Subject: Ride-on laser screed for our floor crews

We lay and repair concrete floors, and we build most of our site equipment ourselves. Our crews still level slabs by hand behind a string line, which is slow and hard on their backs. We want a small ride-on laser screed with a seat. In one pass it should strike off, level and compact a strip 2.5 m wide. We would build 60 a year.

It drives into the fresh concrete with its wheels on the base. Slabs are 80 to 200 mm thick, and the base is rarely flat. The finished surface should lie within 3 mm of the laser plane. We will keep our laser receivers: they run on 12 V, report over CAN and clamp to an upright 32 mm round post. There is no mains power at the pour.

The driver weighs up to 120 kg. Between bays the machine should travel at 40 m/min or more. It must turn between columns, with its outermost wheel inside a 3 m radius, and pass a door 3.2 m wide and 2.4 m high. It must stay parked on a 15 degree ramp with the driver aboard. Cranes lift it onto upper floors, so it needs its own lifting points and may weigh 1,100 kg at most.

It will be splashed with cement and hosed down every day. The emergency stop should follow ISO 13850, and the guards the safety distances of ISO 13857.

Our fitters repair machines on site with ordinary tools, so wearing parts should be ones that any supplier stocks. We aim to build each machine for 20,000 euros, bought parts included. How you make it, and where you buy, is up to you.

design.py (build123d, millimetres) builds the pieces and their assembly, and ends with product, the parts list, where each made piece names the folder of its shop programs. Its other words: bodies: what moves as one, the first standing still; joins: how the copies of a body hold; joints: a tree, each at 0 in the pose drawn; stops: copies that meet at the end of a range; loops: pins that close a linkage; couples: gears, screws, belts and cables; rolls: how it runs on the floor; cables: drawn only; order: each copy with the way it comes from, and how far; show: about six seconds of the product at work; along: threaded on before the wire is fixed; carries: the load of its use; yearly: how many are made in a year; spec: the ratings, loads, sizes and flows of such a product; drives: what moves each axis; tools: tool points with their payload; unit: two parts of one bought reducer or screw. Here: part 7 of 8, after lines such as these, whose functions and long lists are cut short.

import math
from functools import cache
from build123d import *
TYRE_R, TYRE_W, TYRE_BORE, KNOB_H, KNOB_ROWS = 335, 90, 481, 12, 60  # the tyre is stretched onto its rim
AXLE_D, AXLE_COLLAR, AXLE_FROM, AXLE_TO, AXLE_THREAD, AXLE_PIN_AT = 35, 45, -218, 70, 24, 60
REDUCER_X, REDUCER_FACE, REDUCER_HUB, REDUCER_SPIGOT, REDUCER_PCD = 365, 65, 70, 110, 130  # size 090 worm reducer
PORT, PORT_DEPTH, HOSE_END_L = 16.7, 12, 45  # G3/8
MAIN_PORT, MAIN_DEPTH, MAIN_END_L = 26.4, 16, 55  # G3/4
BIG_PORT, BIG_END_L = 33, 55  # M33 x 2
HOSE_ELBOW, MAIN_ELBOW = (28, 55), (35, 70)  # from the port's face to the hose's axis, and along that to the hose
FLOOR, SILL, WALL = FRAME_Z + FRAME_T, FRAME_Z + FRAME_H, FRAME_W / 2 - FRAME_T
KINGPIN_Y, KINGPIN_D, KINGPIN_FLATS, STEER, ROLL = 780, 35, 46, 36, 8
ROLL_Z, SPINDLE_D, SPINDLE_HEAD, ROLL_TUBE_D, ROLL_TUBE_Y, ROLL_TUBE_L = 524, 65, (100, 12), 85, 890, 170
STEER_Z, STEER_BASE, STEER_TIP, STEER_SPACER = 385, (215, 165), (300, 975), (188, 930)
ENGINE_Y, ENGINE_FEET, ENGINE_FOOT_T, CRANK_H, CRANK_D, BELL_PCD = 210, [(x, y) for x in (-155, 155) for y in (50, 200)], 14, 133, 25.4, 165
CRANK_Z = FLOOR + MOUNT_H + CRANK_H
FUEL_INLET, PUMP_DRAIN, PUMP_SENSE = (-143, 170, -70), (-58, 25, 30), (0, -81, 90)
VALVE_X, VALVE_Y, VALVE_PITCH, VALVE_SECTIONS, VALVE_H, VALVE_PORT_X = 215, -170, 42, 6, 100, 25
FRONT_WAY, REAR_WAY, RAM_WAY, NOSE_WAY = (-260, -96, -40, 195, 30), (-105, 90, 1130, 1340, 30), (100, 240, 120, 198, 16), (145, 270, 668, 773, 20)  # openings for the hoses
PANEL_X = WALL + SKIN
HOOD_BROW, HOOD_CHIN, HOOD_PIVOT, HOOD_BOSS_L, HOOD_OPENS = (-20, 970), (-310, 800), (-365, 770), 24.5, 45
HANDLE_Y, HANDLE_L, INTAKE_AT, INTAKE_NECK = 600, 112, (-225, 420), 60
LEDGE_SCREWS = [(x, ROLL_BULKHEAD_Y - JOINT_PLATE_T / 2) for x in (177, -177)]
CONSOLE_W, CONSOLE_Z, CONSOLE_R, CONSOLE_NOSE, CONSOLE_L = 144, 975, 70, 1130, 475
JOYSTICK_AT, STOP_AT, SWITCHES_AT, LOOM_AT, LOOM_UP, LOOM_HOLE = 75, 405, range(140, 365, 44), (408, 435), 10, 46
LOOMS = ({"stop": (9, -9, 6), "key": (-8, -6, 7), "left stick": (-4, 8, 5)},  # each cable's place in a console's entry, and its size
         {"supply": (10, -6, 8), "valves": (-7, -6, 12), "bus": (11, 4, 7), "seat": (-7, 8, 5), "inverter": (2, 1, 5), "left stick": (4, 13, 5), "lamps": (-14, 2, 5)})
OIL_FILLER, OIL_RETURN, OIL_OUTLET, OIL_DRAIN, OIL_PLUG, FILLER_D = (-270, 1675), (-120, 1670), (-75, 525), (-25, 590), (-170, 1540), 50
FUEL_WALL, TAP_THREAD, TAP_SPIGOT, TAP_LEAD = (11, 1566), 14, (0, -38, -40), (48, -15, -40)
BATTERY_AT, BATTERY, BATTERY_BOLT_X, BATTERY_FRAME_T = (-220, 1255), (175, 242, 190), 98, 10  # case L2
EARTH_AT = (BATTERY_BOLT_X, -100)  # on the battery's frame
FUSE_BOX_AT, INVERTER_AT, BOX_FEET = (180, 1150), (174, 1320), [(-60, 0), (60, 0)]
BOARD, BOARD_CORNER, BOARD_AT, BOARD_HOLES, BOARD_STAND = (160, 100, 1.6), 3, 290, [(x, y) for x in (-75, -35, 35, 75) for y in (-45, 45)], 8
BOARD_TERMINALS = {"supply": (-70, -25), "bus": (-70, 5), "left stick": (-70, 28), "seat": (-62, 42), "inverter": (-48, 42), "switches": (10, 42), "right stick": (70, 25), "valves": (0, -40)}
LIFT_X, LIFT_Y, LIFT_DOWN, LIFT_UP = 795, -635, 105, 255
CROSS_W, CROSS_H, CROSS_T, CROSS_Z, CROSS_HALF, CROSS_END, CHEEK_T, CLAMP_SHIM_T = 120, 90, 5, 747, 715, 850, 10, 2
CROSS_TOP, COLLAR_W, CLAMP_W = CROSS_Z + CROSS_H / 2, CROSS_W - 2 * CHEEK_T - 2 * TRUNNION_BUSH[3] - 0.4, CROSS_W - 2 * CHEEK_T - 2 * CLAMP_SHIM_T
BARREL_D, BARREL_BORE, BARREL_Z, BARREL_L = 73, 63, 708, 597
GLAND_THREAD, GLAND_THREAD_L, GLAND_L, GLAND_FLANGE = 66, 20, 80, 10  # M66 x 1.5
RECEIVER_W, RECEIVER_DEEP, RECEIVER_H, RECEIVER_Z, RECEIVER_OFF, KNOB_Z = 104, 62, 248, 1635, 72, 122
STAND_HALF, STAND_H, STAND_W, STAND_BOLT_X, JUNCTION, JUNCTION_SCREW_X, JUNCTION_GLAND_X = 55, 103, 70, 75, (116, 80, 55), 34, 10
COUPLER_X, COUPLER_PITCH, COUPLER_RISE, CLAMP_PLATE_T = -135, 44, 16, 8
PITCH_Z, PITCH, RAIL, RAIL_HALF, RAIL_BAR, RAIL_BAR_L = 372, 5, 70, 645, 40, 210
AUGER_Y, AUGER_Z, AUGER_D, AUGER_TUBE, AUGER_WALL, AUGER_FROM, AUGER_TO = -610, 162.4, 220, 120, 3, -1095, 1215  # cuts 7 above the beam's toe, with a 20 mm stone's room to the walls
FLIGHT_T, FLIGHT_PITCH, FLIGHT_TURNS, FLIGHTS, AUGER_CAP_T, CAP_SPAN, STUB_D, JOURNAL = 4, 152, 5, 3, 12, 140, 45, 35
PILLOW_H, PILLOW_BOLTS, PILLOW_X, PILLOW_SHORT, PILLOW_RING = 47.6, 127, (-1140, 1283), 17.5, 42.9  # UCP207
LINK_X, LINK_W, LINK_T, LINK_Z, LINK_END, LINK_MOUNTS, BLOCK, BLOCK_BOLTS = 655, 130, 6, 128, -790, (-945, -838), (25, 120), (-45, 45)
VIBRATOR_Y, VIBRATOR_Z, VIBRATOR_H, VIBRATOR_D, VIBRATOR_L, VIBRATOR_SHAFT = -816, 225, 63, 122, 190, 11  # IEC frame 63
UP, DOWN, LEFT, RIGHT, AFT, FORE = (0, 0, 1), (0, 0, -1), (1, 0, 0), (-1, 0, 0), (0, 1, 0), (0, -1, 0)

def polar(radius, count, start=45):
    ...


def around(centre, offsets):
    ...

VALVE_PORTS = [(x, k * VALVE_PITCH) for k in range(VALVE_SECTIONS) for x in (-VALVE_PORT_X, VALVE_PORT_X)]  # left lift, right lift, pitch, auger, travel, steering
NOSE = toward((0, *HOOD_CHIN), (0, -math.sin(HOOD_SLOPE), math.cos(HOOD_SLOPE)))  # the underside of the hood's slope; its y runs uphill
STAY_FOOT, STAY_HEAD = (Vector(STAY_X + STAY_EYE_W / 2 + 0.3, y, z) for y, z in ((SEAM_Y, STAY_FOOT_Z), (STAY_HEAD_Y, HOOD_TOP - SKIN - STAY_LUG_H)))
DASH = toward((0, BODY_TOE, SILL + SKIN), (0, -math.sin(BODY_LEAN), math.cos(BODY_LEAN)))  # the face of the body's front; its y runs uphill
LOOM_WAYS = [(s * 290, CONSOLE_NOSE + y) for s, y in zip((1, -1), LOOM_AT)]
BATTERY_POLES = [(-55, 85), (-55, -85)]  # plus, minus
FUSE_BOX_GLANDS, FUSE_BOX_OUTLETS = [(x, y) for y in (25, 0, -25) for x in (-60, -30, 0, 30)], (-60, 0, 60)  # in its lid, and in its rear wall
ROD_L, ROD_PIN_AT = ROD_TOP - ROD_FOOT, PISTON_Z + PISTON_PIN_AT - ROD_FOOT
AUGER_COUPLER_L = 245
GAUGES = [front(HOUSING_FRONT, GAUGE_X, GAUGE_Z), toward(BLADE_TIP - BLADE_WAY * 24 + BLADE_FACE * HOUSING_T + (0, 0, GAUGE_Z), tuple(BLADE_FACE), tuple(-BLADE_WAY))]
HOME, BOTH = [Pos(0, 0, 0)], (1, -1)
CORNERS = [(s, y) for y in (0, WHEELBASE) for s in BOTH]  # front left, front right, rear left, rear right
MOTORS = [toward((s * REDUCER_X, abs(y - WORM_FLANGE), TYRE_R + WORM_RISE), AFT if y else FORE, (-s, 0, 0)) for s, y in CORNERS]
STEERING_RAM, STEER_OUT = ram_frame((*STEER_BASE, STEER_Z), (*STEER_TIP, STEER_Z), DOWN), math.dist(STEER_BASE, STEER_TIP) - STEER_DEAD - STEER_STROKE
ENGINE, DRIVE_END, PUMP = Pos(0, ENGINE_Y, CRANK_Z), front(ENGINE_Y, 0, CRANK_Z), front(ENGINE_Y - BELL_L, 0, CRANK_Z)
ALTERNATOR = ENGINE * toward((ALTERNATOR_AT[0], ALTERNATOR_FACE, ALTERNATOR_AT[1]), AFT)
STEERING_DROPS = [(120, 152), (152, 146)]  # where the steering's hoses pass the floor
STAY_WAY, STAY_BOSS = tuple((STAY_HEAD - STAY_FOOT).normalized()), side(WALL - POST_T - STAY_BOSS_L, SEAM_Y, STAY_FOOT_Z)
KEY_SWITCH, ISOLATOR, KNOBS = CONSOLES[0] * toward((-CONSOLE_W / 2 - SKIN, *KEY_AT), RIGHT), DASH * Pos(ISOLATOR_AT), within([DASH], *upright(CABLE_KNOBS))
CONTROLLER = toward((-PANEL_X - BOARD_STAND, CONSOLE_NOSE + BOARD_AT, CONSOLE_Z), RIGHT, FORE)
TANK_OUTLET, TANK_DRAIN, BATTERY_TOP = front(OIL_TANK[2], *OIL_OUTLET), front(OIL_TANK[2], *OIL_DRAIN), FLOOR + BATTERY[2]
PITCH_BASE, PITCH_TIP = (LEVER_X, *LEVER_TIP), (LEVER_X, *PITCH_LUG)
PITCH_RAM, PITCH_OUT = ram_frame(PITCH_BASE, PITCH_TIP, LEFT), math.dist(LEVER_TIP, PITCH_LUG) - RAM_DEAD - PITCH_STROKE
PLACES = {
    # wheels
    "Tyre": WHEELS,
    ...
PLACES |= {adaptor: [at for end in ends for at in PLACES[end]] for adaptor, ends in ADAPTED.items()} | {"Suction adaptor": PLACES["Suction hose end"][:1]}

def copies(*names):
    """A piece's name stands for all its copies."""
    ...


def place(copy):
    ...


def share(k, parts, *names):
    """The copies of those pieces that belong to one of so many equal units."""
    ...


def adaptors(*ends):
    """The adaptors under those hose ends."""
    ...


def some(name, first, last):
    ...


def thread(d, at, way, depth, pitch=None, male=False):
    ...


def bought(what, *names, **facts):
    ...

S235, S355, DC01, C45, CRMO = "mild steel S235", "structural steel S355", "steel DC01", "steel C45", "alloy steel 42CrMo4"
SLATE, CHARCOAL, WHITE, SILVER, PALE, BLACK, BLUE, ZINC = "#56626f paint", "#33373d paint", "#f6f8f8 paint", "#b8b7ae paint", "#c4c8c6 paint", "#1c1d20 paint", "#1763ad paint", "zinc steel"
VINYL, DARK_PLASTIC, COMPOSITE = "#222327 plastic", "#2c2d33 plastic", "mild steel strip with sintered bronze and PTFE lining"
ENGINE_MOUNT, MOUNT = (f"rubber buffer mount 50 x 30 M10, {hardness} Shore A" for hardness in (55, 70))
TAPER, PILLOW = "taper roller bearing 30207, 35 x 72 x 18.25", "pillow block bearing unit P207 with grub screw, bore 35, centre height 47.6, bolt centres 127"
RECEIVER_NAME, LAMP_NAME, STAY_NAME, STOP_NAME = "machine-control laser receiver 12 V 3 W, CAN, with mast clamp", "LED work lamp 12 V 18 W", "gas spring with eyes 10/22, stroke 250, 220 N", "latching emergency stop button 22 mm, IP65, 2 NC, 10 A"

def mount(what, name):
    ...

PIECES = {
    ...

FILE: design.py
    **bought("twist-to-lock push-pull knob of a control cable, bush M12", "Cable knob", finish=DARK_PLASTIC, grams=60, threads=[thread(12, (0, 0, 0), DOWN, 14, male=True)]),
    **bought("cable lug 16 mm2 for M8", "Earth lug", finish="tin-plated copper", grams=12),
    **bought("thin panel nut M30x1.5", "Joystick nut", finish="nickel", grams=18, threads=[thread(30, (0, 0, 0), UP, 5, 1.5)]),
    **bought("thin panel nut M12x0.75", "Switch nut", finish="nickel", grams=2, threads=[thread(12, (0, 0, 0), UP, 3, 0.75)]),
    **bought("thin panel nut M22x1", "Stop nut", "Key nut", "Isolator nut", finish="nickel", grams=10, threads=[thread(22, (0, 0, 0), UP, 5, 1)]),
    **bought("thin panel nut M60x2", "Intake nut", finish=DARK_PLASTIC, grams=18, threads=[thread(INTAKE_NECK, (0, 0, 0), UP, 8, 2)]),
    **bought("air intake rain cap 150, neck M60 x 2", "Intake cap", finish=DARK_PLASTIC, grams=350, threads=[thread(INTAKE_NECK, (0, 0, 0), DOWN, 12, 2, True)]),
    **bought(LAMP_NAME, "Lamp", finish=BLACK, grams=300, threads=[thread(8, (0, 0, 0), DOWN, 11, male=True)]),
    **bought(LAMP_NAME, "Lamp lens", finish="#d9dde0 plastic", grams=20),
    **bought("bridge handle 112, tapped M6", "Handle", finish=DARK_PLASTIC, grams=70, threads=[thread(6, (s * HANDLE_L / 2, 0, 0), UP, 14) for s in BOTH]),
    **bought("steel wire mesh, cut to size", "Large mesh", "Small mesh", material=DC01, finish="#8c8c8a paint"),
    **bought("self-adhesive rubber foot 20 x 10", "Bumper", material="rubber", finish="black rubber", grams=4),
    **bought("self-adhesive closed-cell nitrile foam strip 30 x 20, cut to length", "Tank pad", material="NBR foam", finish="black rubber", grams=9),
    **bought("self-adhesive closed-cell EPDM foam tape 15 x 3, cut to length", "Console gasket", material="EPDM foam", finish="black rubber", grams=8),
    **bought("split cable entry grommet IP65 for a 46 hole in 2 mm sheet, with inserts for 3 cables", "Left cable entry", material="rubber EPDM", finish="black rubber", grams=16),
    **bought("split cable entry grommet IP65 for a 46 hole in 2 mm sheet, with inserts for 7 cables", "Right cable entry", material="rubber EPDM", finish="black rubber", grams=14),
    **bought("open rubber grommet for a 46 hole in 2 mm sheet, bore 38", "Grommet", material="rubber EPDM", finish="black rubber", grams=8),
    **bought("open rubber grommet for a 58 hole in 2 mm sheet, bore 50", "Filler grommet", material="rubber NBR", finish="black rubber", grams=10),
    **bought("open rubber grommet for a 22 hole in 2 mm sheet, bore 14", "Lamp grommet", material="rubber EPDM", finish="black rubber", grams=3),
    **bought("nitrile edge trim for sheet of 4 to 5 mm, cut to length", "Front trim", "Ram trim", "Nose trim", "Rear trim", material="rubber NBR", finish="black rubber"),
    **bought(STAY_NAME, "Stay tube", finish=BLACK, grams=380),
    **bought(STAY_NAME, "Stay rod", finish="chrome", grams=200),
    **mount(ENGINE_MOUNT, "Engine mount"),
    **mount(MOUNT, "Mount"),
    **bought(TAPER, "Taper cup", finish="steel", grams=106),
    **bought(TAPER, "Taper cone", finish="steel", grams=214),
    **bought(PILLOW, "Pillow housing", finish="#2f3033 paint", grams=1120),
    **bought(PILLOW, "Pillow outer ring", finish="steel", grams=264),
    **bought(PILLOW, "Pillow screw", finish="blackened steel", grams=2, threads=[thread(8, (0, 0, 0), DOWN, 8, male=True)]),
    **bought(PILLOW, "Pillow inner ring", finish="steel", grams=216, threads=[thread(8, (JOURNAL / 2 + 5.5, 0, PILLOW_RING - PILLOW_SHORT - 7), RIGHT, 5.5)]),
    **bought("rotary shaft seal 50 x 72 x 8, type A, nbr", "Lip seal", material="rubber NBR", finish="black rubber", grams=25),
    **bought("hydraulic rod seal 35 x 45 x 7", "Rod seal", material="rubber NBR", finish="black rubber", grams=5),
    **bought("rod wiper 35 x 43 x 5/8", "Wiper", material="rubber NBR", finish="black rubber", grams=3),
    **bought("piston T-seal 63 x 53 x 11.6", "Piston seal", material="rubber NBR", finish="black rubber", grams=13),
    **bought("ORING 57x3", "O-ring", material="rubber NBR"),
    **bought("ORING 34.5x3", "Piston O-ring", material="rubber NBR"),
    **bought("wrapped composite bush 20 x 23 x 20", "Foot bush", material=COMPOSITE, finish="tin-plated steel", grams=15.2),
    **bought("wrapped composite bush 35 x 39 x 30", "Guide bush", material=COMPOSITE, finish="tin-plated steel", grams=52),
    **bought("flanged composite bush 25 x 28 x 11.5, flange 35", "Trunnion bush", material=COMPOSITE, finish="tin-plated steel", grams=14.7),
    **bought("slotted spring pin ISO 8752 6 x 40, heavy duty, 26.04 kN", "Trunnion keeper", material="spring steel", finish="oiled spring steel", grams=5.289),
    **bought("slotted spring pin ISO 8752 8 x 50, heavy duty, 42.76 kN", "Piston pin", material="spring steel", finish="oiled spring steel", grams=11.179),
    **bought("BEARING 6204", "Ball inner ring", "Ball outer ring"),
    **bought("rubber bush for a pin coupling, 6 x 12 x 15", "Drive bush", material="rubber NBR", finish="black rubber", grams=2),
    **bought("large washer ISO 7093 M8, 8.4 x 24 x 2", "Roof washer", finish=ZINC, grams=6),
    **bought("parallel key DIN6885 A 10 x 8 x 80", "Axle key", finish="steel", grams=49),
    **bought("castle nut DIN 935 M24", "Hub nut", finish=ZINC, grams=125, threads=[thread(AXLE_THREAD, (0, 0, 0), UP, 27)]),
    **bought("parallel key DIN6885 A 8 x 7 x 40", "Stub key", finish="steel", grams=17),
    **bought("shaft circlip DIN 471 20 x 1.2, groove 19 x 1.3", "Circlip", "Eccentric circlip", material="spring steel", finish="blackened spring steel", grams=1.3, flexible=True),
    **bought("long R-clip of 4 mm wire for an M24 castle nut", "Hub clip", finish=ZINC, material="spring steel", grams=20, flexible=True),
    **bought("R-clip 4 mm, for 16 to 20 mm pin, DIN11024, zinc-plated", "Pitch clip", finish=ZINC, material="spring steel", grams=18, flexible=True),
    **bought("R-clip 4 mm, for 20 to 25 mm pin, zinc-plated", "Lock clip", finish=ZINC, material="spring steel", grams=19, flexible=True),
    **bought("grease nipple M6", "Grease nipple", finish=ZINC, grams=3, threads=[thread(6, (0, 0, 0), DOWN, 5.5, male=True)]),
    **bought("shoulder screw 16 x 30, M12, ISO 7379, 12.9", "Hood pivot", finish=ZINC, threads=[thread(12, (0, 0, -30), DOWN, 18, male=True)]),
    **bought("shoulder screw 10 x 12, M8, ISO 7379, 12.9", "Stay screw", finish=ZINC, threads=[thread(8, (0, 0, -12), DOWN, 13, male=True)]),
    **{name: {"bought": size} for size, names in {
        "ISO4017 M5x10": ["Stand bolt"], "ISO4017 M6x16": ["Gauge bolt", "Vibrator screw"], "ISO4017 M8x10": ["Earth bolt"], "ISO4017 M8x12": ["Roof bolt"], "ISO4017 M8x16": ["Valve bolt", "Divider bolt", "Tank bolt", "Floor bolt", "Worm cover screw", "Strip bolt"],
        "ISO4017 M8x20": ["Seat bolt", "Console bolt", "Deflector bolt", "Alternator bolt"], "ISO4017 M8x25": ["Link bolt"], "ISO4017 M8x40": ["Coupler bolt"], "ISO4017 M10x16": ["Mount bolt", "Engine mount bolt"], "ISO4017 M10x20": ["Pad bolt"],
        "ISO4017 M10x25": ["Clamp bolt", "Plough bolt", "Block bolt", "Bracket bolt"], "ISO4017 M10x30": ["Bell bolt", "Pad screw"], "ISO4017 M10x35": ["Reducer bolt"], "ISO4017 M12x20": ["Wheel bolt"], "ISO4017 M12x30": ["Axle bolt", "Pump bolt"],
        "ISO4017 M12x35": ["Arm bolt"], "ISO4017 M12x65": ["Lever bolt"], "ISO4017 M14x150": ["Pillow bolt"], "ISO4017 M16x30": ["Offset screw"],
        "ISO4762 M6x20": ["Sensor screw"], "ISO4762 M8x25": ["Brake screw"], "ISO4762 M12x30": ["Wheel motor screw"], "ISO4762 M12x40": ["Auger motor screw"],
        "ISO7380 M5x10": ["Cover screw"], "ISO7380 M5x12": ["Junction screw"], "ISO7380 M6x8": ["Body screw"], "ISO7380 M6x10": ["Panel screw"], "ISO7380 M6x12": ["Handle screw"], "ISO7380 M10x16": ["Mount screw"], "ISO7380 M10x30": ["Footboard screw"],
        "ISO7045 M3x6": ["Board screw"], "TAPPING 4.8x9.5": ["Grille screw", "Hatch screw", "Pipe screw"], "ISO4026 M6x10": ["Pitch screw"], "ISO4026 M6x12": ["Drive arm screw"],
        "ISO4032 M8": ["Lamp nut"], "ISO4032 M10": ["Strut nut"], "ISO4032 M12": ["Gauge nut", "Foot lock nut"], "ISO4035 M12": ["Hood pivot nut", "Knob nut"],
        "ISO7040 M6": ["Gauge plate nut", "Sensor nut"], "ISO7040 M8": ["Console nut", "Battery nut", "Deflector nut", "Link nut"], "ISO7040 M10": ["Mount nut", "Engine mount nut", "Plough nut", "Pad nut"],
        "ISO7040 M12": ["Arm nut", "Lever nut", "Auger motor nut"], "ISO7040 M14": ["Pillow nut"], "ISO7040 M24": ["Pivot nut"],
        "ISO7089 M8": ["Alternator washer"], "ISO7089 M10": ["Plough washer"], "ISO7089 M14": ["Pillow washer"], "ISO7089 M16": ["Hood washer"], "ISO7089 M20": ["Pin washer", "Pitch washer"], "ISO7089 M24": ["Hub washer", "Kingpin washer"],
        "ISO2338 6x32": ["Drive pin"], "ROD M8x210": ["Battery rod"], "ROD M10x90": ["Strut stud"], "ROD M12x140": ["Gauge rod"], "STANDOFF M3x8": ["Standoff"]}.items() for name in names},
}
for name, threads in {
    "Barrel": [thread(GLAND_THREAD, (0, 0, 0), UP, GLAND_THREAD_L + 2, 1.5), thread(GLAND_THREAD, (0, 0, BARREL_L), DOWN, GLAND_THREAD_L + 2, 1.5)],
    "Gland": [thread(GLAND_THREAD, (0, 0, 3), UP, GLAND_THREAD_L - 3, 1.5, True)],
    "Lift rod": [thread(16, (0, 0, ROD_L), DOWN, 28)],
    "Gauge foot": [thread(12, (0, 0, 0), UP, 8)],
    "Drain boss": [thread(PORT, (0, 0, 0), UP, 18, 1.337)],
    "Battery frame": [thread(8, (x, y, 0), UP, BATTERY_FRAME_T) for x, y in [*polar(BATTERY_BOLT_X, 2, 0), EARTH_AT]],
}.items():
    PIECES[name]["threads"] = threads

CORNER_NAMES, SIDE_NAMES = ("front left", "front right", "rear left", "rear right"), ("left", "right")
WHEEL_PIECES = ("Tyre", "Rim", "Rim bead", "Wheel disc", "Hub", "Hub flange", "Wheel bolt", "Axle", "Axle key", "Hub washer", "Hub nut", "Hub clip", "Axle washer", "Axle bolt", "Reducer wheel")
BARREL_PIECES = ("Barrel", "Port block", "Pipe elbow", "Short pipe", "Long pipe", "Lift hose end", "Gland", "Guide bush", "O-ring", "Rod seal", "Wiper")
ROD_PIECES = ("Piston", "Piston seal", "Piston O-ring", "Piston pin", "Lift rod", "Foot top", "Foot cheek", "Foot pin", "Offset plate", "Offset screw", "Mast", "Mast gusset", "Mast plug",
              "Receiver", "Receiver window", "Receiver plug", "Star knob")
AUGER_PIECES = ("Auger tube", "Flight", "Auger cap", "Idle stub", "Drive stub", "Stub key", "Chain coupling", "Auger motor shaft", "Pillow inner ring", "Pillow screw")
ROTOR_PIECES = ("Vibrator shaft", "Drive arm", "Drive arm screw", "Drive pin", "Drive bush", "Eccentric", "Ball outer ring")


def run(first, last):
    """The pieces from one to another, in the order of their places."""
    names = list(PLACES)
    return names[names.index(first):names.index(last) + 1]


BODIES = {
    "front frame": ["Front tub-1"],
    "yoke": copies("Taper cone", *run("Kingpin spacer", "Roll stop"), "Roll washer", "Yoke pin", "Pin washer-4", "Circlip-4", "Lifting eye-3"),
    "rear frame": copies("Rear tub", "Rear trim", *run("Rear nose plate", "Roll bulkhead"), "Roll tube", "Roll bush", "Grease nipple-2", "Worm cover", "Worm cover screw", *some("Post", 5, 8), *run("Body shell", "Inverter"))
    + share(1, 2, "Axle hanger", "Axle tube", "Reducer case", "Reducer bolt", "Wheel motor", "Wheel motor screw", "Wheel hose end") + adaptors(*share(1, 2, "Wheel hose end"), "Drain hose end", "Return hose end") + ["Suction hose end-2"],
    **{f"{corner} wheel": share(k, 4, *WHEEL_PIECES) for k, corner in enumerate(CORNER_NAMES)},
    **{f"{corner} worm": share(k, 4, "Reducer worm", "Wheel motor shaft") + some("Brake discs", k + 1, k + 1) for k, corner in enumerate(CORNER_NAMES)},
    "steering barrel": copies("Steering ram barrel", "Ram elbow"),
    "steering rod": ["Steering ram rod-1"],
    "crank": copies("Crankshaft", "Crank pulley", "Jaw coupling", "Pump shaft"),
    "alternator": copies("Alternator rotor", "Alternator pulley"),
    "hood": copies("Hood", "Hood nose", "Hood tail", "Hood boss", *run("Lamp visor", "Intake nut"), "Stay lug", "Stay screw-2"),
    "stay rod": ["Stay rod-1"],
    "stay tube": ["Stay tube-1"],
    "left barrel": share(0, 2, *BARREL_PIECES) + copies("Trunnion collar", "Trunnion bush") + adaptors(*share(0, 2, "Lift hose end")),
    **{f"{name} rod": share(k, 2, *ROD_PIECES) + [f"Pin washer-{k + 5}", f"Circlip-{k + 5}"] for k, name in enumerate(SIDE_NAMES)},
    "rail": copies(*run("Top rail", "Lever nut"), "Ram pin-2", "Pin washer-2", "Circlip-2"),
    "pitch barrel": copies("Pitch ram barrel", "Ram hose end") + adaptors("Ram hose end"),
    "pitch rod": ["Pitch ram rod-1"],
    "head": copies(*[name for name in run("Housing", "Drive arm screw") if name not in AUGER_PIECES + ROTOR_PIECES], "Ram pin-3", "Pin washer-3", "Circlip-3"),
    "auger": copies(*AUGER_PIECES),
    "vibrator": copies(*ROTOR_PIECES),
}


def joined(how, base, *others):
    return [[copy, base, how] for copy in copies(*others)]


def weld(base, *others):  # MIG fillets, stitched on the sheet but tight all round on the tank, the consoles and the oil ways; spot welds on the meshes
    return joined("weld", base, *others)


JOINS = [
    *[join for k in range(4) for join in weld(f"Rim-{k + 1}", *share(k, 4, "Rim bead", "Wheel disc")) + weld(f"Hub-{k + 1}", f"Hub flange-{k + 1}") + joined("press", f"Rim-{k + 1}", f"Tyre-{k + 1}")
      + joined("press", f"Axle-{k + 1}", f"Hub-{k + 1}")],
    *weld("Front tub-1", "Bulkhead", "Front tail plate", *some("Axle hanger", 1, 2), *some("Post", 1, 4), "Seam post", "Steering web", "Tail box"), *weld("Tail box-1", "Front tail plate"), *weld("Seam post-1", "Stay boss"),
    *weld("Axle tube-1", *some("Axle hanger", 1, 2)), *weld("Axle tube-2", *some("Axle hanger", 3, 4)), *weld("Steering web-1", "Steering lug", "Axle hanger-1"),
    *weld("Front tail plate-1", "Headstock gusset"), *weld("Headstock-1", "Headstock gusset"), *joined("press", "Headstock-1", "Taper cup", "Lip seal"),
    *weld("Yoke back-1", "Yoke top", "Yoke arm", "Lock lug", "Roll spindle", "Roll stop"), *weld("Yoke spacer-1", "Yoke arm", "Yoke jaw"), *weld("Yoke top-1", "Kingpin keeper", "Lifting eye-3"),
    *weld("Footboard-1", "Footboard bearer"),
    *weld("Rear tub-1", "Rear nose plate", "Frame gusset", "Rear tail plate", "Roll bulkhead", "Battery frame", "Fuel wall", *some("Axle hanger", 3, 4), *some("Post", 5, 8)), *weld("Rear tail plate-1", "Fuel wall"),
    *joined("glue", "Post-7", "Tank pad-1"), *joined("glue", "Fuel wall-1", "Tank pad-2"),
    *weld("Roll tube-1", "Rear nose plate", "Roll bulkhead"), *joined("press", "Roll tube-1", "Roll bush"),
    *weld("Hood-1", "Hood nose", "Hood tail", "Hood boss", "Stay lug"), *weld("Hood nose-1", "Lamp visor"), *joined("glue", "Back panel-1", "Bumper"),
    *[join for k, name in enumerate(("Left side panel", "Right side panel")) for join in weld(f"{name}-1", *share(k, 2, "Large mesh", "Small mesh")) + weld(f"Body side-{k + 1}", f"Console doubler-{k + 1}")],
    *weld("Body shell-1", "Body side", "Seat rail"), *joined("press", "Right console cheek-1", "Standoff"),
    *[join for k, name in enumerate(("Left console", "Right console")) for join in weld(f"{name}-1", f"{name} cheek", *share(k, 2, "Console end", "Console frame", "Console tab"))
      + joined("glue", f"Console frame-{k + 1}", f"Console gasket-{k + 1}") + joined("snap", f"{name} cheek-1", name.replace("console", "cable entry"))],
    *weld("Oil tank-1", "Oil tank lid", "Tank corner", "Tank baffle", "Tank foot", "Drain boss-2"), *weld("Tank corner-1", "Oil tank lid", "Tank baffle"), *weld("Oil tank lid-1", "Tank boss", "Drain boss-1", "Filler neck"),
    *weld("Cross beam-1", "Clamp plate", "Arm", "Cross beam cap"), *weld("Cross beam cap-1", "Trunnion cheek"), *weld("Cross beam cap-2", "Clamp cheek"), *weld("Carrier deck-1", "Arm"),
    *[join for k in (1, 2) for join in weld(f"Arm-{k}", f"Lifting eye-{k}")], *weld("Trunnion cheek-2", "Trunnion boss-1"), *weld("Trunnion cheek-1", "Trunnion boss-2"),
    *weld("Barrel-1", "Trunnion collar"), *weld("Barrel-2", "Clamp collar"), *joined("press", "Trunnion collar-1", "Trunnion bush"),
    *[join for n in (1, 2) for join in joined("press", f"Trunnion keeper-{n}", f"Trunnion boss-{n}", f"Trunnion pin-{n}")],
    *[[bush, gland, "press"] for bush, gland in zip(copies("Guide bush"), copies("Gland"))],

    *[join for k in range(2) for n in [k + 1] for join in
      weld(f"Barrel-{n}", *share(k, 2, "Port block", "Pipe elbow")) + weld(f"Short pipe-{n}", f"Port block-{n}", f"Pipe elbow-{2 * n - 1}") + weld(f"Long pipe-{n}", f"Port block-{n}", f"Pipe elbow-{2 * n}")
      + joined("press", f"Piston pin-{n}", f"Lift rod-{n}", f"Piston-{n}") + joined("press", f"Rail bar-{n}", *share(k, 2, "Foot bush"))
      + weld(f"Foot top-{n}", *share(k, 2, "Foot cheek", "Lift rod")) + weld(f"Offset plate-{n}", f"Mast-{n}", f"Mast gusset-{n}") + weld(f"Mast-{n}", f"Mast gusset-{n}") + joined("press", f"Mast-{n}", f"Mast plug-{n}")
      + weld(f"Rail cap-{n}", "Top rail", f"Rail bar-{n}") + joined("press", f"Rail bar-{n}", f"Pitch pin-{n}")
      + weld(f"Bracket plate-{n}", *share(k, 2, "Bracket gusset", "Bracket sole")) + weld(f"Bracket sole-{n}", *share(k, 2, "Bracket gusset")) + weld(f"Gauge plate-{n}", f"Gauge guide-{n}")
      + weld(f"Saddle-{n}", *share(k, 2, "Crush tube"))],
    *weld("Top rail-1", "Lever lug"),
    *[[held, pin, "clamp"] for held, pin in zip(copies("Hub clip", "Pitch clip", "Lock clip"), copies("Hub nut", "Pitch pin", "Lock pin"))],
    *weld("Housing-1", "Housing rib", "Head pad", "Pitch lug", "Motor plate", "Saddle"), *weld("Plough-1", "Plough rib"), *weld("Deflector-1", "Deflector web"),
    *weld("Auger tube-1", "Flight", "Auger cap-1", "Auger cap-3"), *weld("Flight-2", "Flight-1", "Flight-3"), *weld("Drive stub-1", *some("Auger cap", 1, 2)), *weld("Idle stub-1", *some("Auger cap", 3, 4)),
    *weld("Beam sole-1", "Beam wall", "Beam deck", "Beam cap"), *weld("Beam deck-1", "Beam wall", "Beam block"),
    *weld("Cradle base-1", "Cradle seat", "Cradle back", "Cradle strut"), *weld("Cradle back-1", "Cradle strut", "Eccentric guard", "Eccentric pin"),
    *joined("press", "Eccentric pin-1", "Ball inner ring"), *joined("press", "Eccentric-1", "Ball outer ring", "Drive bush"), *joined("press", "Drive pin-1", "Drive arm", "Drive bush"),
    # thread locker, which every screw in a tapped hole has; only those that turn with their shafts are listed
    *[[bolt, axle, "glue"] for bolt, axle in zip(copies("Axle bolt", "Drive arm screw"), copies("Axle", "Drive arm"))],
]


def joint(name, kind, on, moves, at, axis, span=None, **more):
    return {"name": name, "type": kind, "on": on, "moves": moves, "at": [round(v, 3) for v in at], "axis": [round(v, 6) for v in axis], **({"range": span} if span else {}), **more}


def loop(first, second, at, axis):
    return {"between": [first, second], "at": [round(v, 3) for v in at], "axis": list(axis)}


def axle_of(y):
    return "rear frame" if y else "front frame"


JOINTS = [
    joint("steering", "hinge", "front frame", "yoke", (0, KINGPIN_Y, ROLL_Z), UP, [-STEER, STEER]),
    joint("frame roll", "hinge", "yoke", "rear frame", (0, ROLL_TUBE_Y, ROLL_Z), AFT, [-ROLL, ROLL], holds_by="load"),
    *[joint(f"{corner} wheel", "hinge", axle_of(y), f"{corner} wheel", (s * REDUCER_X, y, TYRE_R), LEFT) for corner, (s, y) in zip(CORNER_NAMES, CORNERS)],
    *[joint(f"{corner} worm", "hinge", axle_of(y), f"{corner} worm", motor.position, AFT) for corner, (_, y), motor in zip(CORNER_NAMES, CORNERS, MOTORS)],
    joint("steering ram swing", "hinge", "front frame", "steering barrel", (*STEER_BASE, STEER_Z), UP),
    joint("steering ram", "slide", "steering barrel", "steering rod", (*STEER_BASE, STEER_Z), STEERING_RAM.x_axis.direction),
    joint("right lift", "slide", "front frame", "right rod", (-LIFT_X, LIFT_Y, CROSS_Z), UP, [-LIFT_DOWN, LIFT_UP]),
    joint("trunnion", "hinge", "front frame", "left barrel", (LIFT_X, LIFT_Y, CROSS_Z), AFT),
    joint("left lift", "slide", "left barrel", "left rod", (LIFT_X, LIFT_Y, CROSS_Z), UP, [-LIFT_DOWN, LIFT_UP]),
    joint("head roll", "hinge", "right rod", "rail", (-LIFT_X, LIFT_Y, PITCH_Z), AFT),
    joint("head pitch", "hinge", "rail", "head", (0, LIFT_Y, PITCH_Z), LEFT, [-PITCH, PITCH]),
    joint("pitch ram swing", "hinge", "rail", "pitch barrel", PITCH_BASE, LEFT),
    joint("pitch ram", "slide", "pitch barrel", "pitch rod", PITCH_BASE, PITCH_RAM.x_axis.direction),
    joint("auger", "hinge", "head", "auger", (0, AUGER_Y, AUGER_Z), LEFT),
    joint("vibrator", "hinge", "head", "vibrator", (0, VIBRATOR_Y, VIBRATOR_Z), AFT),
    joint("engine", "hinge", "front frame", "crank", (0, ENGINE_Y, CRANK_Z), AFT),
    joint("alternator", "hinge", "front frame", "alternator", ALTERNATOR.position, AFT),
    joint("hood", "hinge", "front frame", "hood", (0, *HOOD_PIVOT), LEFT, [0, HOOD_OPENS], holds_by=["Stay tube-1", "Stay rod-1"]),
    joint("stay swing", "hinge", "front frame", "stay rod", STAY_FOOT, LEFT),
    joint("stay", "slide", "stay rod", "stay tube", STAY_FOOT, STAY_WAY),
]


def put(*names, way=None, travel=60):
    """A step for each way in; without a way, each copy comes along its own axis."""
    ways = {}
    for copy in copies(*names):
        ways.setdefault(tuple(round(v, 6) + 0 for v in way or place(copy).z_axis.direction), []).append(copy)
    return [{"put": group, "from": list(along), "travel": travel} for along, group in ways.items()]


def connect(*ends, travel=60):
    """An adaptor goes into each port, then the hose's nut onto it."""
    return put(*adaptors(*ends), travel=travel) + put(*ends, travel=travel)


def clip(*names, travel=65):
    """R-clips are pushed on along their straight leg."""
    return [step for copy in copies(*names) for step in put(copy, way=tuple(-place(copy).x_axis.direction), travel=travel)]


def steer(*names, path):
    """Several straight moves, from the copy's place outward."""
    return [{"put": copies(*names), "path": [[round(v, 3) + 0 for v in move] for move in path]}]


def each(*names, way=None, travel=60):
    return [step for name in names for step in put(name, way=way, travel=travel)]


def group(name, first, *steps):
    return [{"group": name, "steps": [{"put": copies(*first)}] + [step for more in steps for step in more]}]


def fit(name, way, travel=400):
    return [{"put": [f"@{name}"], "from": [round(v, 6) + 0 for v in way], "travel": travel}]


def mounts(first, last, way, name="Mount"):
    return [step for k in range(first, last + 1) for step in put(*[f"{name} {part}-{k}" for part in ("rubber", "nut plate", "stud plate")], way=way)]


def wheel_steps(k):
    corner, (s, y), out = CORNER_NAMES[k], CORNERS[k], (CORNERS[k][0], 0, 0)
    own, to_joint = lambda *names: share(k, 4, *names), FORE if y else AFT
    free_end = [share(k % 2, 2, *names) for names in ([["Worm cover"], ["Worm cover screw"]] if y else [["Brake case", "Brake discs"], ["Brake screw"]])]
    return (group(f"{corner} drive", own("Reducer case", "Reducer wheel", "Reducer worm"), put(*own("Wheel motor", "Wheel motor shaft"), way=to_joint), put(*own("Wheel motor screw")), connect(*own("Wheel hose end")),
                  *[put(*step, travel=80) for step in free_end], [] if y else connect(f"Brake hose end-{k + 1}", travel=80))
            + fit(f"{corner} drive", out, 200) + put(*own("Reducer bolt"))
            + group(f"{corner} hub", own("Hub"), put(*own("Hub flange"), travel=100))
            + group(f"{corner} axle", own("Axle"), put(*own("Axle key")), fit(f"{corner} hub", out, 150)) + fit(f"{corner} axle", out, 200) + put(*own("Axle washer")) + put(*own("Axle bolt"))
            + put(*own("Hub washer")) + put(*own("Hub nut"))
            + group(f"{corner} wheel", own("Rim"), put(*own("Wheel disc"), travel=100), put(own("Rim bead")[0], way=(-s, 0, 0)), put(own("Rim bead")[1]), put(*own("Tyre"), travel=150))
            + fit(f"{corner} wheel", out, 200) + put(*own("Wheel bolt")) + clip(*own("Hub clip"), travel=80))


def lift_steps(k):
    name, own, inboard = SIDE_NAMES[k], lambda *names: share(k, 2, *names), (-BOTH[k], 0, 0)
    glands = [group(f"{name} {end} gland", [f"Gland-{n}"], *[put(f"{inset}-{n}", travel=120) for inset in ("Guide bush", "O-ring", "Rod seal", "Wiper")]) for n, end in ((2 * k + 1, "lower"), (2 * k + 2, "upper"))]
    return (group(f"{name} pipes", own("Port block"), put(*own("Short pipe"), way=DOWN), put(*own("Long pipe")), put(own("Pipe elbow")[0], way=DOWN), put(own("Pipe elbow")[1], way=UP))
            + group(f"{name} barrel", own("Barrel"), fit(f"{name} pipes", inboard, 60), *[put(collar, way=DOWN, travel=150) for collar in copies(("Trunnion collar", "Clamp collar")[k])[::-1]])
            + group(f"{name} piston", own("Piston"), put(*own("Piston seal")), put(*own("Piston O-ring"))) + glands[0] + glands[1]
            + group(f"{name} foot", own("Foot top"), put(*own("Foot cheek"), way=DOWN))
            + group(f"{name} lift", own("Lift rod"), fit(f"{name} foot", DOWN, 60), fit(f"{name} lower gland", UP, 800), fit(f"{name} piston", UP, 600), put(*own("Piston pin"), travel=70),
                    fit(f"{name} barrel", UP, 800), fit(f"{name} upper gland", UP), connect(*own("Lift hose end")), put("Trunnion bush") if k == 0 else [])
            + fit(f"{name} lift", (BOTH[k], 0, 0), 200))


def mast_steps(k):
    name, own = SIDE_NAMES[k], lambda *names: share(k, 2, *names)
    return (group(f"{name} mast", own("Offset plate"), put(*own("Mast")), put(*own("Mast gusset"), way=UP, travel=500), put(*own("Mast plug"))) + fit(f"{name} mast", UP, 60) + put(*own("Offset screw"))
            + put(*own("Receiver", "Receiver window"), travel=300) + put(*own("Star knob")) + put(*own("Receiver plug"), way=DOWN))


def console_steps(k):
    name, own, out = ("Left console", "Right console")[k], lambda *names: share(k, 2, *names), (BOTH[k], 0, 0)
    inside = (put("Stop body", "Stop head") + put("Stop nut", travel=50) + each("Key switch", "Key nut"), put("Standoff", way=LEFT) + put("Controller board", travel=160) + put("Board screw", travel=160) + put("Switch") + put("Switch nut"))[k]
    return (group(name.lower(), [name], put(f"{name} cheek", way=(-BOTH[k], 0, 0)), put(*own("Console end"), way=AFT), put(*own("Console frame"), way=out), put(*own("Console tab"), way=DOWN),
                  put(f"{SIDE_NAMES[k].capitalize()} cable entry", way=(-BOTH[k], 0, 0), travel=20), put(*own("Joystick")), put(*own("Joystick nut"), travel=50), inside) + fit(name.lower(), UP, 200))


ORDER = [
    *group("front frame", ["Front tub"], put("Bulkhead"), put("Front tail plate", way=AFT), put(*some("Axle hanger", 1, 2), way=DOWN), put("Axle tube-1", way=FORE, travel=100),
           put(*some("Post", 1, 4), "Seam post", "Tail box", way=UP, travel=120), put("Stay boss", way=RIGHT), put("Steering web", way=AFT), put("Steering lug", way=AFT), put("Headstock gusset", way=AFT), put("Headstock", way=AFT, travel=100)),
    {"put": ["@front frame"]},
    *each("Front trim", "Ram trim", "Nose trim", travel=20), *put("Grease nipple-1"), *put("Taper cup-1", "Taper cone-1"), *put("Taper cup-2", "Taper cone-2"), *put("Lip seal-1", way=DOWN),
    *put("Lip seal-2", way=UP), *put("Kingpin spacer", way=UP),
    *group("yoke", ["Yoke back"], put("Roll spindle", way=FORE, travel=260), each("Yoke top", "Kingpin keeper"), put("Lifting eye-3", way=UP), put("Yoke arm", way=DOWN), put("Roll stop"), put("Lock lug", way=FORE), put("Yoke spacer", way=DOWN), put("Yoke jaw", way=DOWN)),
    *fit("yoke", AFT), *put("Kingpin sleeve", way=DOWN), *put("Kingpin", travel=300), *each("Kingpin washer", "Pivot nut-1"), *put("Lock pin", way=DOWN, travel=130), *clip("Lock clip"),
    *put("Steering ram barrel", "Steering ram rod", way=LEFT, travel=250), *put("Ram elbow", travel=30), *put("Ram pin-1", "Yoke pin", travel=150), *put("Pin washer-1", "Pin washer-4"), *put("Circlip-1", "Circlip-4"),
    *group("rear frame", ["Rear tub"], put("Rear nose plate"), put("Rear tail plate", way=AFT), put("Roll bulkhead", "Battery frame", "Fuel wall", way=UP, travel=120), put("Roll tube", way=FORE, travel=200),
           put(*some("Axle hanger", 3, 4), way=DOWN), put("Axle tube-2", way=AFT, travel=100), put(*some("Post", 5, 8), way=UP, travel=120), put("Roll bush-1", way=FORE), put("Roll bush-2", way=AFT),
           put("Frame gusset-1", way=LEFT), put("Frame gusset-2", way=RIGHT), each("Rear trim", "Grease nipple-2", "Nose strip", "Strip bolt", travel=20)),
    *fit("rear frame", AFT), *each("Roll washer", "Pivot nut-2"),
    *group("carrier", ["Cross beam"], put("Cross beam cap-1"), put("Cross beam cap-2", way=RIGHT), put("Arm", way=AFT, travel=150), each("Carrier deck", *some("Lifting eye", 1, 2), "Clamp plate", way=UP),
           put("Trunnion cheek", way=LEFT), put("Clamp cheek", way=RIGHT), put("Trunnion boss")),
    *fit("carrier", FORE), *put("Arm bolt"), *put("Arm nut", travel=25),
    *put("Flow divider", way=DOWN), *put("Divider bolt", travel=30), *connect("Divider hose end", travel=30), *put("Divider elbow", travel=30),
    *group("valves", ["Valve bank"], connect("Valve hose end"), each("Steering elbow", "Valve elbow"), connect("Valve return end")), *fit("valves", UP, 450), *put("Valve bolt"),
    *mounts(1, 4, UP, "Engine mount"), *put("Engine mount bolt", travel=30),
    *group("power unit", ["Engine", "Engine cowl", "Silencer", "Heat shield", "Crankshaft", "Crank pulley"], each("Jaw coupling", "Bell housing", travel=250), put("Bell bolt"), put("Pump", "Pump shaft", travel=100),
           put("Pump bolt", travel=30), connect("Pump hose end", travel=30), each("Pump elbow", "Suction adaptor", "Suction hose end-1", travel=30), put("Alternator bracket", way=RIGHT), put("Bracket bolt"),
           steer("Alternator", "Alternator rotor", "Alternator pulley", path=[(0, -36, 0), (-150, 0, 0)]), each("Alternator washer", "Alternator bolt"), put("Belt", way=AFT)),
    *fit("power unit", UP, 500), *[step for nut in copies("Engine mount nut") for step in steer(nut, path=[(0, 0, 14.5), (math.copysign(110, place(nut).position.X), 0, 0), (0, 0, 500)])],
    *group("oil tank", ["Oil tank"], each("Tank corner", "Tank baffle", "Oil tank lid", way=UP, travel=360), put("Tank foot", way=DOWN), each("Tank boss", "Drain boss", "Drain plug", "Filler neck"),
           put("Suction strainer", travel=150), put("Suction hose end-2"), connect("Drain hose end"), put("Return filter", travel=300), connect("Return hose end")),
    *group("cooler", ["Oil cooler"], put("Cooler elbow")),
    *each("Earth lug", "Earth bolt", "Tank pad"), *fit("oil tank", UP), *put("Tank bolt", travel=20), *each("Inverter", "Fuse box", "Fuel tank", "Battery", travel=450), *fit("cooler", UP, 450), *put("Floor bolt", travel=20), *put("Fuel tap", way=DOWN),
    *each("Battery rod", "Battery bar", "Battery nut"),
    *[step for k in range(4) for step in wheel_steps(k)],
    *group("body shell", ["Body shell"], put("Seat rail", way=DOWN), put("Body side-1"), put("Body side-2", way=RIGHT), put("Console doubler", way=DOWN), put("Grommet", "Filler grommet", travel=20),
           put("Isolator", way=tuple(-DASH.z_axis.direction)), each("Isolator nut", "Cable knob", "Knob nut", travel=50)),
    *console_steps(0)[:1], *console_steps(1)[:1],
    *group("rear body", ["@body shell"], put("Seat frame", "Seat cushion", "Seat back", "Armrest"), put("Seat bolt"), put("Console bracket-1", way=LEFT), put("Console bracket-2", way=RIGHT),
           put(*some("Console bolt", 1, 4)), console_steps(0)[1:], console_steps(1)[1:], put(*some("Console bolt", 5, 8)), *[steer(*share(k, 2, "Console nut"), path=[(0, 0, 16), (s * 150, 0, 0)]) for k, s in enumerate(BOTH)],
           *[each(*share(k, 2, "Console gasket", "Console cover", "Console skirt"), way=(s, 0, 0)) for k, s in enumerate(BOTH)], put(*copies("Cover screw")[:-len(LEDGE_SCREWS)])),
    *fit("rear body", UP, 500), *put("Body screw", *copies("Cover screw")[-len(LEDGE_SCREWS):]), *put("Filler cap"), *put("Dipstick cap", travel=260), *put("Grille-1"), *put("Grille-2", way=RIGHT), *each("Grille screw", "Hatch", "Hatch screw"),
    *group("footboard", ["Footboard"], put("Footboard bearer", way=DOWN)), *fit("footboard", UP, 120), *put("Footboard screw"),
    *group("left panel", ["Left side panel"], put("Large mesh-1", "Small mesh-1", way=RIGHT)), *group("right panel", ["Right side panel"], put("Large mesh-2", "Small mesh-2", way=LEFT)),
    *fit("left panel", UP), *fit("right panel", UP), *put("Back panel", way=AFT), *each("Panel screw", "Bumper", "Tail pipe", "Pipe screw"),
    *group("hood", ["Hood"], put("Hood nose"), put("Hood tail", way=AFT), put("Hood boss"), put("Stay lug", way=DOWN), put("Lamp visor", way=UP), put("Lamp grommet", way=tuple(-NOSE.z_axis.direction), travel=20),
           *[steer(*share(k, 2, "Lamp", "Lamp lens"), path=[NOSE.z_axis.direction * 11.5, (0, -200, 0)]) for k in range(2)], each("Lamp nut", "Handle", "Handle screw", "Intake cap", "Intake nut"), put("Stay tube", "Stay rod", way=LEFT), put("Stay screw-2", travel=30)),
    *fit("hood", UP, 600), *put("Hood washer", way=FORE), *each("Hood pivot", "Hood pivot nut"),
    *steer("Stay screw-1", path=[(-35, 0, 0), (0, -437, 0), (-430, 0, 0), (0, 0, -500)]),  # it is fitted from above with the hood open
    *group("junction", ["Junction stand"], each("Junction box", "Junction screw")), *fit("junction", UP, 100), *put("Stand bolt"),
    *put("Coupler clamp-1"), *put("Coupler", way=UP), *put("Coupler clamp-2", way=UP), *put("Coupler bolt"),
    *lift_steps(0), *put("Trunnion pin-1", way=AFT), *put("Trunnion pin-2", way=FORE), *put("Trunnion keeper"), *lift_steps(1), *put("Clamp shim", way=RIGHT, travel=120), *put("Clamp bolt"),
    *group("housing", ["Housing"], put("Housing rib", "Pitch lug", way=(0, -1, 1)), put("Head pad"), put("Motor plate", way=RIGHT), put("Saddle", way=DOWN, travel=220), put("Crush tube", way=DOWN)),
    *group("plough", ["Plough"], put("Plough rib", way=AFT)), *group("deflector", ["Deflector"], put("Deflector web")),
    *group("drive end", ["Drive stub"], each(*some("Auger cap", 1, 2), way=LEFT, travel=180)), *group("idle end", ["Idle stub"], each(*some("Auger cap", 3, 4), way=RIGHT, travel=180)),
    *group("auger", ["Auger tube"], each(*copies("Flight"), travel=2400), fit("drive end", RIGHT, 180), fit("idle end", LEFT, 180),
           *[put(*share(k, 2, "Pillow housing", "Pillow outer ring", "Pillow inner ring", "Pillow screw"), way=(-BOTH[k], 0, 0), travel=120) for k in range(2)], put("Stub key"), put("Chain coupling", way=RIGHT)),
    *group("beam", ["Beam sole"], put("Beam wall", way=UP), put("Beam deck"), put("Beam cap-1"), put("Beam cap-2", way=RIGHT), put("Beam block")),
    *group("cradle", ["Cradle base"], put("Cradle seat"), put("Cradle back", way=UP), put("Eccentric pin"), put("Eccentric guard", way=FORE, travel=200), put("Cradle strut", way=UP)),
    *group("eccentric", ["Eccentric"], put("Ball inner ring", "Ball outer ring"), put("Drive bush", way=FORE)), *group("drive arm", ["Drive arm"], put("Drive pin")),
    *group("vibrator", ["Vibrator case", "Vibrator cowl", "Terminal box", "Vibrator plug", "Vibrator shaft"], fit("drive arm", AFT, 60), put("Drive arm screw")),
    *[step for k, name in enumerate(SIDE_NAMES) for step in
      group(f"{name} bracket", share(k, 2, "Bracket plate"), put(*share(k, 2, "Bracket sole"), way=FORE), put(*share(k, 2, "Bracket gusset"), way=FORE, travel=220))
      + group(f"{name} hanger", [f"{name.capitalize()} link"], mounts(9 + 2 * k, 10 + 2 * k, UP), put(*share(k, 2, "Mount bolt")))
      + group(f"{name} gauge", share(k, 2, "Gauge plate"), put(*share(k, 2, "Gauge guide"), way=tuple(GAUGES[k].z_axis.direction)), put(*share(k, 2, "Gauge rod"), travel=150),
              put(*share(k, 2, "Gauge nut")), put(*share(k, 2, "Foot lock nut"), way=DOWN), put(*share(k, 2, "Gauge foot"), way=DOWN))],
    *group("vibrating beam", ["@beam"], fit("left hanger", UP, 60), fit("right hanger", UP, 60), fit("cradle", UP, 60), each("Link bolt", "Block bolt"),
           *[steer(nut, path=[(0, 20, 0), (x, 0, 0), (0, 0, 100)]) for nut, x in zip(copies("Link nut"), 2 * BLOCK_BOLTS)], fit("left bracket", UP, 60), fit("right bracket", UP, 60),
           put(*some("Mount nut", 9, 12)), fit("eccentric", FORE, 250), put("Eccentric circlip"), fit("vibrator", FORE, 250),
           *[steer(screw, path=[(0, 0, 16.5), (math.copysign(40, place(screw).position.X), 0, 0), (0, -250, 0)]) for screw in copies("Vibrator screw")[::-1]], each("Cradle roof", "Roof washer", "Roof bolt", "Strut stud"), put("Strut nut", travel=55)),
    *group("rail", ["Top rail"], put("Rail cap-1"), put("Rail cap-2", way=RIGHT), put("Rail bar-1", way=LEFT), put("Rail bar-2", way=RIGHT), put("Lever lug", way=FORE), each("Foot bush", "Pitch pin", "Pitch screw"),
           put("Lever", way=FORE, travel=100), put("Lever bolt", travel=80), put("Lever nut")),
    *group("head", ["@housing"], mounts(1, 8, FORE), put("Mount screw"), fit("plough", AFT, 60), each("Plough washer", "Plough bolt", "Plough nut"), each("Tilt sensor", "Sensor screw", "Sensor nut", "Pad screw", "Pad nut"),
           put("Packer", way=DOWN, travel=160), put("Shim-2", "Shim-4", way=DOWN, travel=160), put("Shim-1", "Shim-3", way=DOWN, travel=160), fit("auger", DOWN),
           put("Pillow bolt", travel=160), each("Pillow washer", "Pillow nut"), put("Auger motor", "Auger motor shaft", way=RIGHT), put("Auger motor nut", way=DOWN, travel=120), each("Auger motor screw", "Auger coupler"),
           fit("deflector", FORE, 60), put("Deflector bolt"), put("Deflector nut", travel=20), *[fit(f"{name} gauge", GAUGES[k].z_axis.direction, 60) for k, name in enumerate(SIDE_NAMES)], put("Gauge bolt"), put("Gauge plate nut", travel=20),
           fit("vibrating beam", FORE), put(*some("Mount nut", 1, 8), travel=22), fit("rail", UP, 200), put("Head bracket", way=LEFT), put("Right head bracket", way=RIGHT), each("Pad bolt", "Pitch washer"),
           clip("Pitch clip"), put("Pitch ram barrel", "Pitch ram rod", way=FORE, travel=300), put("Ram pin-2", "Ram pin-3", travel=70),
           put("Pin washer-2", "Pin washer-3"), put("Circlip-2", "Circlip-3"), connect("Ram hose end")),
    *fit("head", DOWN), *put("Foot pin", travel=80), *put("Pin washer-5", "Pin washer-6"), *put("Circlip-5", "Circlip-6"),
    *mast_steps(0), *mast_steps(1),
]


FRONT, REAR, WRAP, LOOM_Z, SAG = "front frame", "rear frame", 20, 305, 25
SENSE_HOSE, FUEL_HOSE, HOSE, AUGER_HOSE, TRAVEL_HOSE, MAIN_HOSE = 10, 11, 15, 17, 20, 24  # DN5, DN6, DN8, DN10, DN12, DN16
HOSE_BENDS = {SENSE_HOSE: 50, HOSE: 55, AUGER_HOSE: 65, TRAVEL_HOSE: 90, MAIN_HOSE: 100}  # the least radii of compact hose to SAE 100R17, 210 bar


def cable(d, *stations, ease=None, free=False, finish="black rubber"):
    """Runs through the corners given and rounds them, to its least radius and then as far as ease; a body's name holds for the corners after it.
    A free one passes from body to body in one long curve."""
    corners = []
    for station in stations:
        if isinstance(station, str):
            body = station
        else:
            corners.append((body, Vector(station)))
    legs = [b[1] - a[1] for a, b in zip(corners, corners[1:])]
    need = [0, *[HOSE_BENDS.get(d, 3.2 * d) * math.tan(math.radians(a.get_angle(b) / 2)) for a, b in zip(legs, legs[1:])], 0]
    spare = [(leg.length - need[k] - need[k + 1]) * (0.9 if k in (0, len(legs) - 1) else 0.5) for k, leg in enumerate(legs)]
    through = [(*corners[0], legs[0])]
    for k, (body, corner) in enumerate(corners[1:-1]):
        setback = min(max(ease or 4 * d, need[k + 1]), need[k + 1] + min(spare[k], spare[k + 1]))
        start, end = corner - legs[k].normalized() * setback, corner + legs[k + 1].normalized() * setback
        first, last = (free and corners[n][0] != body for n in (k, k + 2))
        through += [(body, start, legs[k])] * (not first and (start - through[-1][1]).length > 3) + [(body, end, legs[k + 1])] * (not last)
    through = through[:-1] if (corners[-1][1] - through[-1][1]).length < 3 else through
    through.append((*corners[-1], legs[-1]))
    return {"d": d, "finish": finish, "through": [[body, [round(v, 1) for v in at], [round(v, 3) for v in way.normalized()]] for body, at, way in through]}


def lead(copy, *lengths):
    """Points on the axis of a hose end or plug."""
    return [(place(copy) * Pos(0, 0, length)).position for length in lengths]


def leaves(copy, run=58, length=HOSE_END_L):
    return lead(copy, length, length + run)


def arrives(copy, run=58, length=HOSE_END_L):
    return lead(copy, length + run, length)


def from_elbow(copy, run=0, elbow=HOSE_ELBOW):
    return [(place(copy) * Pos(elbow[1] + length, 0, elbow[0])).position for length in sorted({0, run})]


def from_valve(k, level):
    return leaves(f"Valve hose end-{k + 1}", level - FLOOR - VALVE_H - HOSE_END_L)


def to_carrier(k, lane, top):
    """From the valves through the bulkhead, and up behind the cross beam."""
    level, x = NOSE_WAY[2] + 14 + 22 * (k // 2), VALVE_X + VALVE_PORTS[k][0]
    return [FRONT, *from_valve(k, level), (x, -320 - 20 * (k % 2), level), (lane, -516, level - 36), (lane, -516, top)]


def under_joint(rear_x, lane, front_x, rear_y=1175, front_y=125, layer=0):
    """From below the rear floor to below the front one, in a loop that leaves slack for the steering."""
    z = LOOM_Z - 19 * layer
    return [(rear_x, rear_y, z), (rear_x, 1050, z), (lane, 900, z - SAG), FRONT, (lane, 660, z - SAG), (front_x, 330, z), (front_x, front_y, z)]


def gland(k, height):
    x, y = around(FUSE_BOX_AT, FUSE_BOX_GLANDS)[k]
    return [(x, y, FLOOR + 80), (x, y, height)]


def outlet(k, run):
    return [(FUSE_BOX_AT[0] + FUSE_BOX_OUTLETS[k], FUSE_BOX_AT[1] + 55 + y, FLOOR + 35) for y in (0, run)]


def pole(k, height):
    return [(*around(BATTERY_AT, BATTERY_POLES)[k], z) for z in (BATTERY_TOP - 2, height)]


def from_isolator(x, run):
    return [(ISOLATOR * Pos(x, 0, -48 - z)).position for z in (0, run)]


def to_console(k, name, low):
    """Up through the deck and into a console, beside the others in those holes."""
    (x, y), (along, across, _) = LOOM_WAYS[k], LOOMS[k][name]
    return [(x - BOTH[k] * across, y + along, z) for z in (low, CONSOLE_Z + LOOM_UP + across)]


def socket(x, y, rise):
    """Into a terminal of the controller board."""
    return [(CONTROLLER * Pos(x, y, BOARD[2] + z)).position for z in (rise, 0)]


def from_controller(terminal, rise, low):
    way = to_console(1, terminal, low)
    return [*socket(*BOARD_TERMINALS[terminal], rise)[::-1], (-PANEL_X - BOARD_STAND - rise, *way[1][1:]), *way[::-1]]


def in_bundle(aft, up):
    return [(x, y + 9 * aft, z + 9 * up) for x, y, z in ((-215, -580, 838), (-470, -635, 884))]


def wrapped(core, d, first):
    """A hose, and the spiral wrap over a stretch of it."""
    return [core, {**core, "d": d, "through": core["through"][first:]}]


FUEL_FROM, FUEL_TO, TAP_WIRE = (place("Fuel tap-1") * Pos(TAP_SPIGOT)).position, (ENGINE * Pos(FUEL_INLET)).position, (place("Fuel tap-1") * Pos(TAP_LEAD)).position
JUNCTION_Z, PLUG_Z, RED = CROSS_TOP + STAND_H, RECEIVER_Z - 56, "#a5251f plastic"
# Oil. The pump gives what the valves ask for, 50 l/min and 160 bar at most, which takes 16 kW.
# Port reliefs: travel 115 bar (35 l/min, half that while screeding), auger 130 bar (25 l/min), lifts 60 bar (8 l/min each), the rams' piston sides 95 bar, so that they push as hard as they pull.
# The four wheel motors run in parallel, as through a differential; a switch shuts the divider's bypass to lock them when a wheel spins.
HOSES = [
    # pump, cooler and tank
    cable(34, REAR, *leaves("Suction hose end-2", 110, BIG_END_L), (-75, 1207, 285), (-100, 920, 270), FRONT, (-110, 660, 270), (-235, 380, 300), (-235, 140, 300), (-235, 140, CRANK_Z), *arrives("Suction hose end-1", 110, BIG_END_L), ease=110, free=True),
    cable(MAIN_HOSE, FRONT, *from_elbow("Pump elbow-1", 110, MAIN_ELBOW), *from_elbow("Valve elbow-1", 145, MAIN_ELBOW)[::-1]),
    cable(MAIN_HOSE, FRONT, *leaves("Valve return end-1", 108, MAIN_END_L), (VALVE_X, 330, 305), (76, 660, 280), REAR, (76, 900, 280), (72, 1225, 300), *from_elbow("Cooler elbow-1", 156, MAIN_ELBOW)[::-1], free=True),
    cable(MAIN_HOSE, REAR, *from_elbow("Cooler elbow-2", 110, MAIN_ELBOW), *arrives("Return hose end-1", 335, MAIN_END_L)),
    cable(HOSE, REAR, *leaves("Drain hose end-1"), *under_joint(OIL_DRAIN[0], -20, -160, 1269, 50, 1), *arrives("Pump hose end-1", 57)),  # the pump's case drain
    cable(SENSE_HOSE, FRONT, *leaves("Valve hose end-11", 120), *lead("Pump hose end-2", HOSE_END_L)),  # load signal
    # fuel, between the suction hose and the loom
    cable(FUEL_HOSE, REAR, FUEL_FROM, FUEL_FROM - (0, 60, 0), (-44, 1370, FUEL_FROM.Z), *under_joint(-44, -70, -208, 1290), (-208, 125, FUEL_TO.Z), FUEL_TO - (60, 0, 0), FUEL_TO),
    # travel: valve, flow divider, wheel motors, brakes
    *[cable(TRAVEL_HOSE, FRONT, *from_valve(8 + k, level), *from_elbow(f"Divider elbow-{2 - k}", level - 490)[::-1]) for k, level in enumerate((725, 750))],
    *[cable(HOSE, FRONT, *leaves(f"Divider hose end-{outlet}", y - 105), (s * 170, y, 440), *arrives(f"Wheel hose end-{end}", 40))
      for s, outlet, end, y in ((1, 8, 1, 180), (1, 6, 2, 220), (-1, 2, 3, 180), (-1, 4, 4, 220))],
    *[cable(HOSE, FRONT, *leaves(f"Divider hose end-{outlet}", 60), (x, 310, 340), (x, 660, 325), REAR, (x, 860, 315), (math.copysign(278 - run, x), 1030, 325), *arrives(f"Wheel hose end-{end}", run), ease=90, free=True)
      for outlet, end, x, run in ((5, 5, 22, 85), (7, 6, 66, 60), (3, 7, -22, 85), (1, 8, -66, 60))],
    *[cable(SENSE_HOSE, FRONT, *leaves(f"Divider hose end-{9 + k}", 97), *lead(f"Brake hose end-{k + 1}", HOSE_END_L)) for k in range(2)],
    # steering
    cable(HOSE, FRONT, *from_elbow("Steering elbow-1"), (*STEERING_DROPS[0], FLOOR + VALVE_H + HOSE_ELBOW[0]), (*STEERING_DROPS[0], 340), (125, 330, 330), "steering barrel", *from_elbow("Ram elbow-2", 70)[::-1]),
    cable(HOSE, FRONT, *from_elbow("Steering elbow-2"), (*STEERING_DROPS[1], FLOOR + VALVE_H + HOSE_ELBOW[0]), (146, 112, 270), "steering barrel", *from_elbow("Ram elbow-1", 60)[::-1]),
    # lifts
    *wrapped(cable(HOSE, *to_carrier(0, 70, 835), (190, -615, 835), (400, -635, 890), "left barrel", *arrives("Lift hose end-2", 110), ease=110), WRAP, -7),
    *wrapped(cable(HOSE, *to_carrier(1, 105, 815), (215, -645, 812), (440, -635, 862), "left barrel", *arrives("Lift hose end-1", 110), ease=110), WRAP, -7),
    cable(HOSE, *to_carrier(2, -70, 838), *in_bundle(1, -1), *arrives("Lift hose end-3", 110), ease=80),
    cable(HOSE, *to_carrier(3, -38, 866), *in_bundle(1, 1), *arrives("Lift hose end-4", 110), ease=80),
    cable(50, FRONT, *in_bundle(0, 0)),  # the spiral wrap round the right lift's and the auger's hoses
    # pitch
    *[cable(HOSE, *to_carrier(4 + k, COUPLER_X + s * COUPLER_PITCH / 2, CROSS_TOP + CLAMP_PLATE_T + COUPLER_RISE), *lead(f"Coupler-{2 - k}", -60)) for k, s in enumerate((-1, 1))],
    cable(WRAP, FRONT, *leaves("Coupler-1", 90, 85), "pitch barrel", (-260, -1000, 770), (-375, -1125, 630), (-405, -1100, 490), *arrives("Ram hose end-2", 70), ease=150, free=True),
    cable(WRAP, FRONT, *leaves("Coupler-2", 80, 85), "pitch barrel", (-285, -990, 750), (-370, -1075, 620), (-395, -1030, 510), *arrives("Ram hose end-1", 50), ease=150, free=True),
    # auger
    *[cable(AUGER_HOSE, *to_carrier(6 + k, 5 + 32 * k, 856 + 34 * k), (-90, -580, 850 + 26 * k), *in_bundle(-1, 2 * k - 1), (-730, -695, 902 + 24 * k), "head", (-1050, -690, 882 + 24 * k),
            (-1300 - 25 * k, -650, 820 + 16 * k), *arrives(f"Auger coupler-{k + 1}", 170, AUGER_COUPLER_L), ease=200, free=True) for k in range(2)],
]
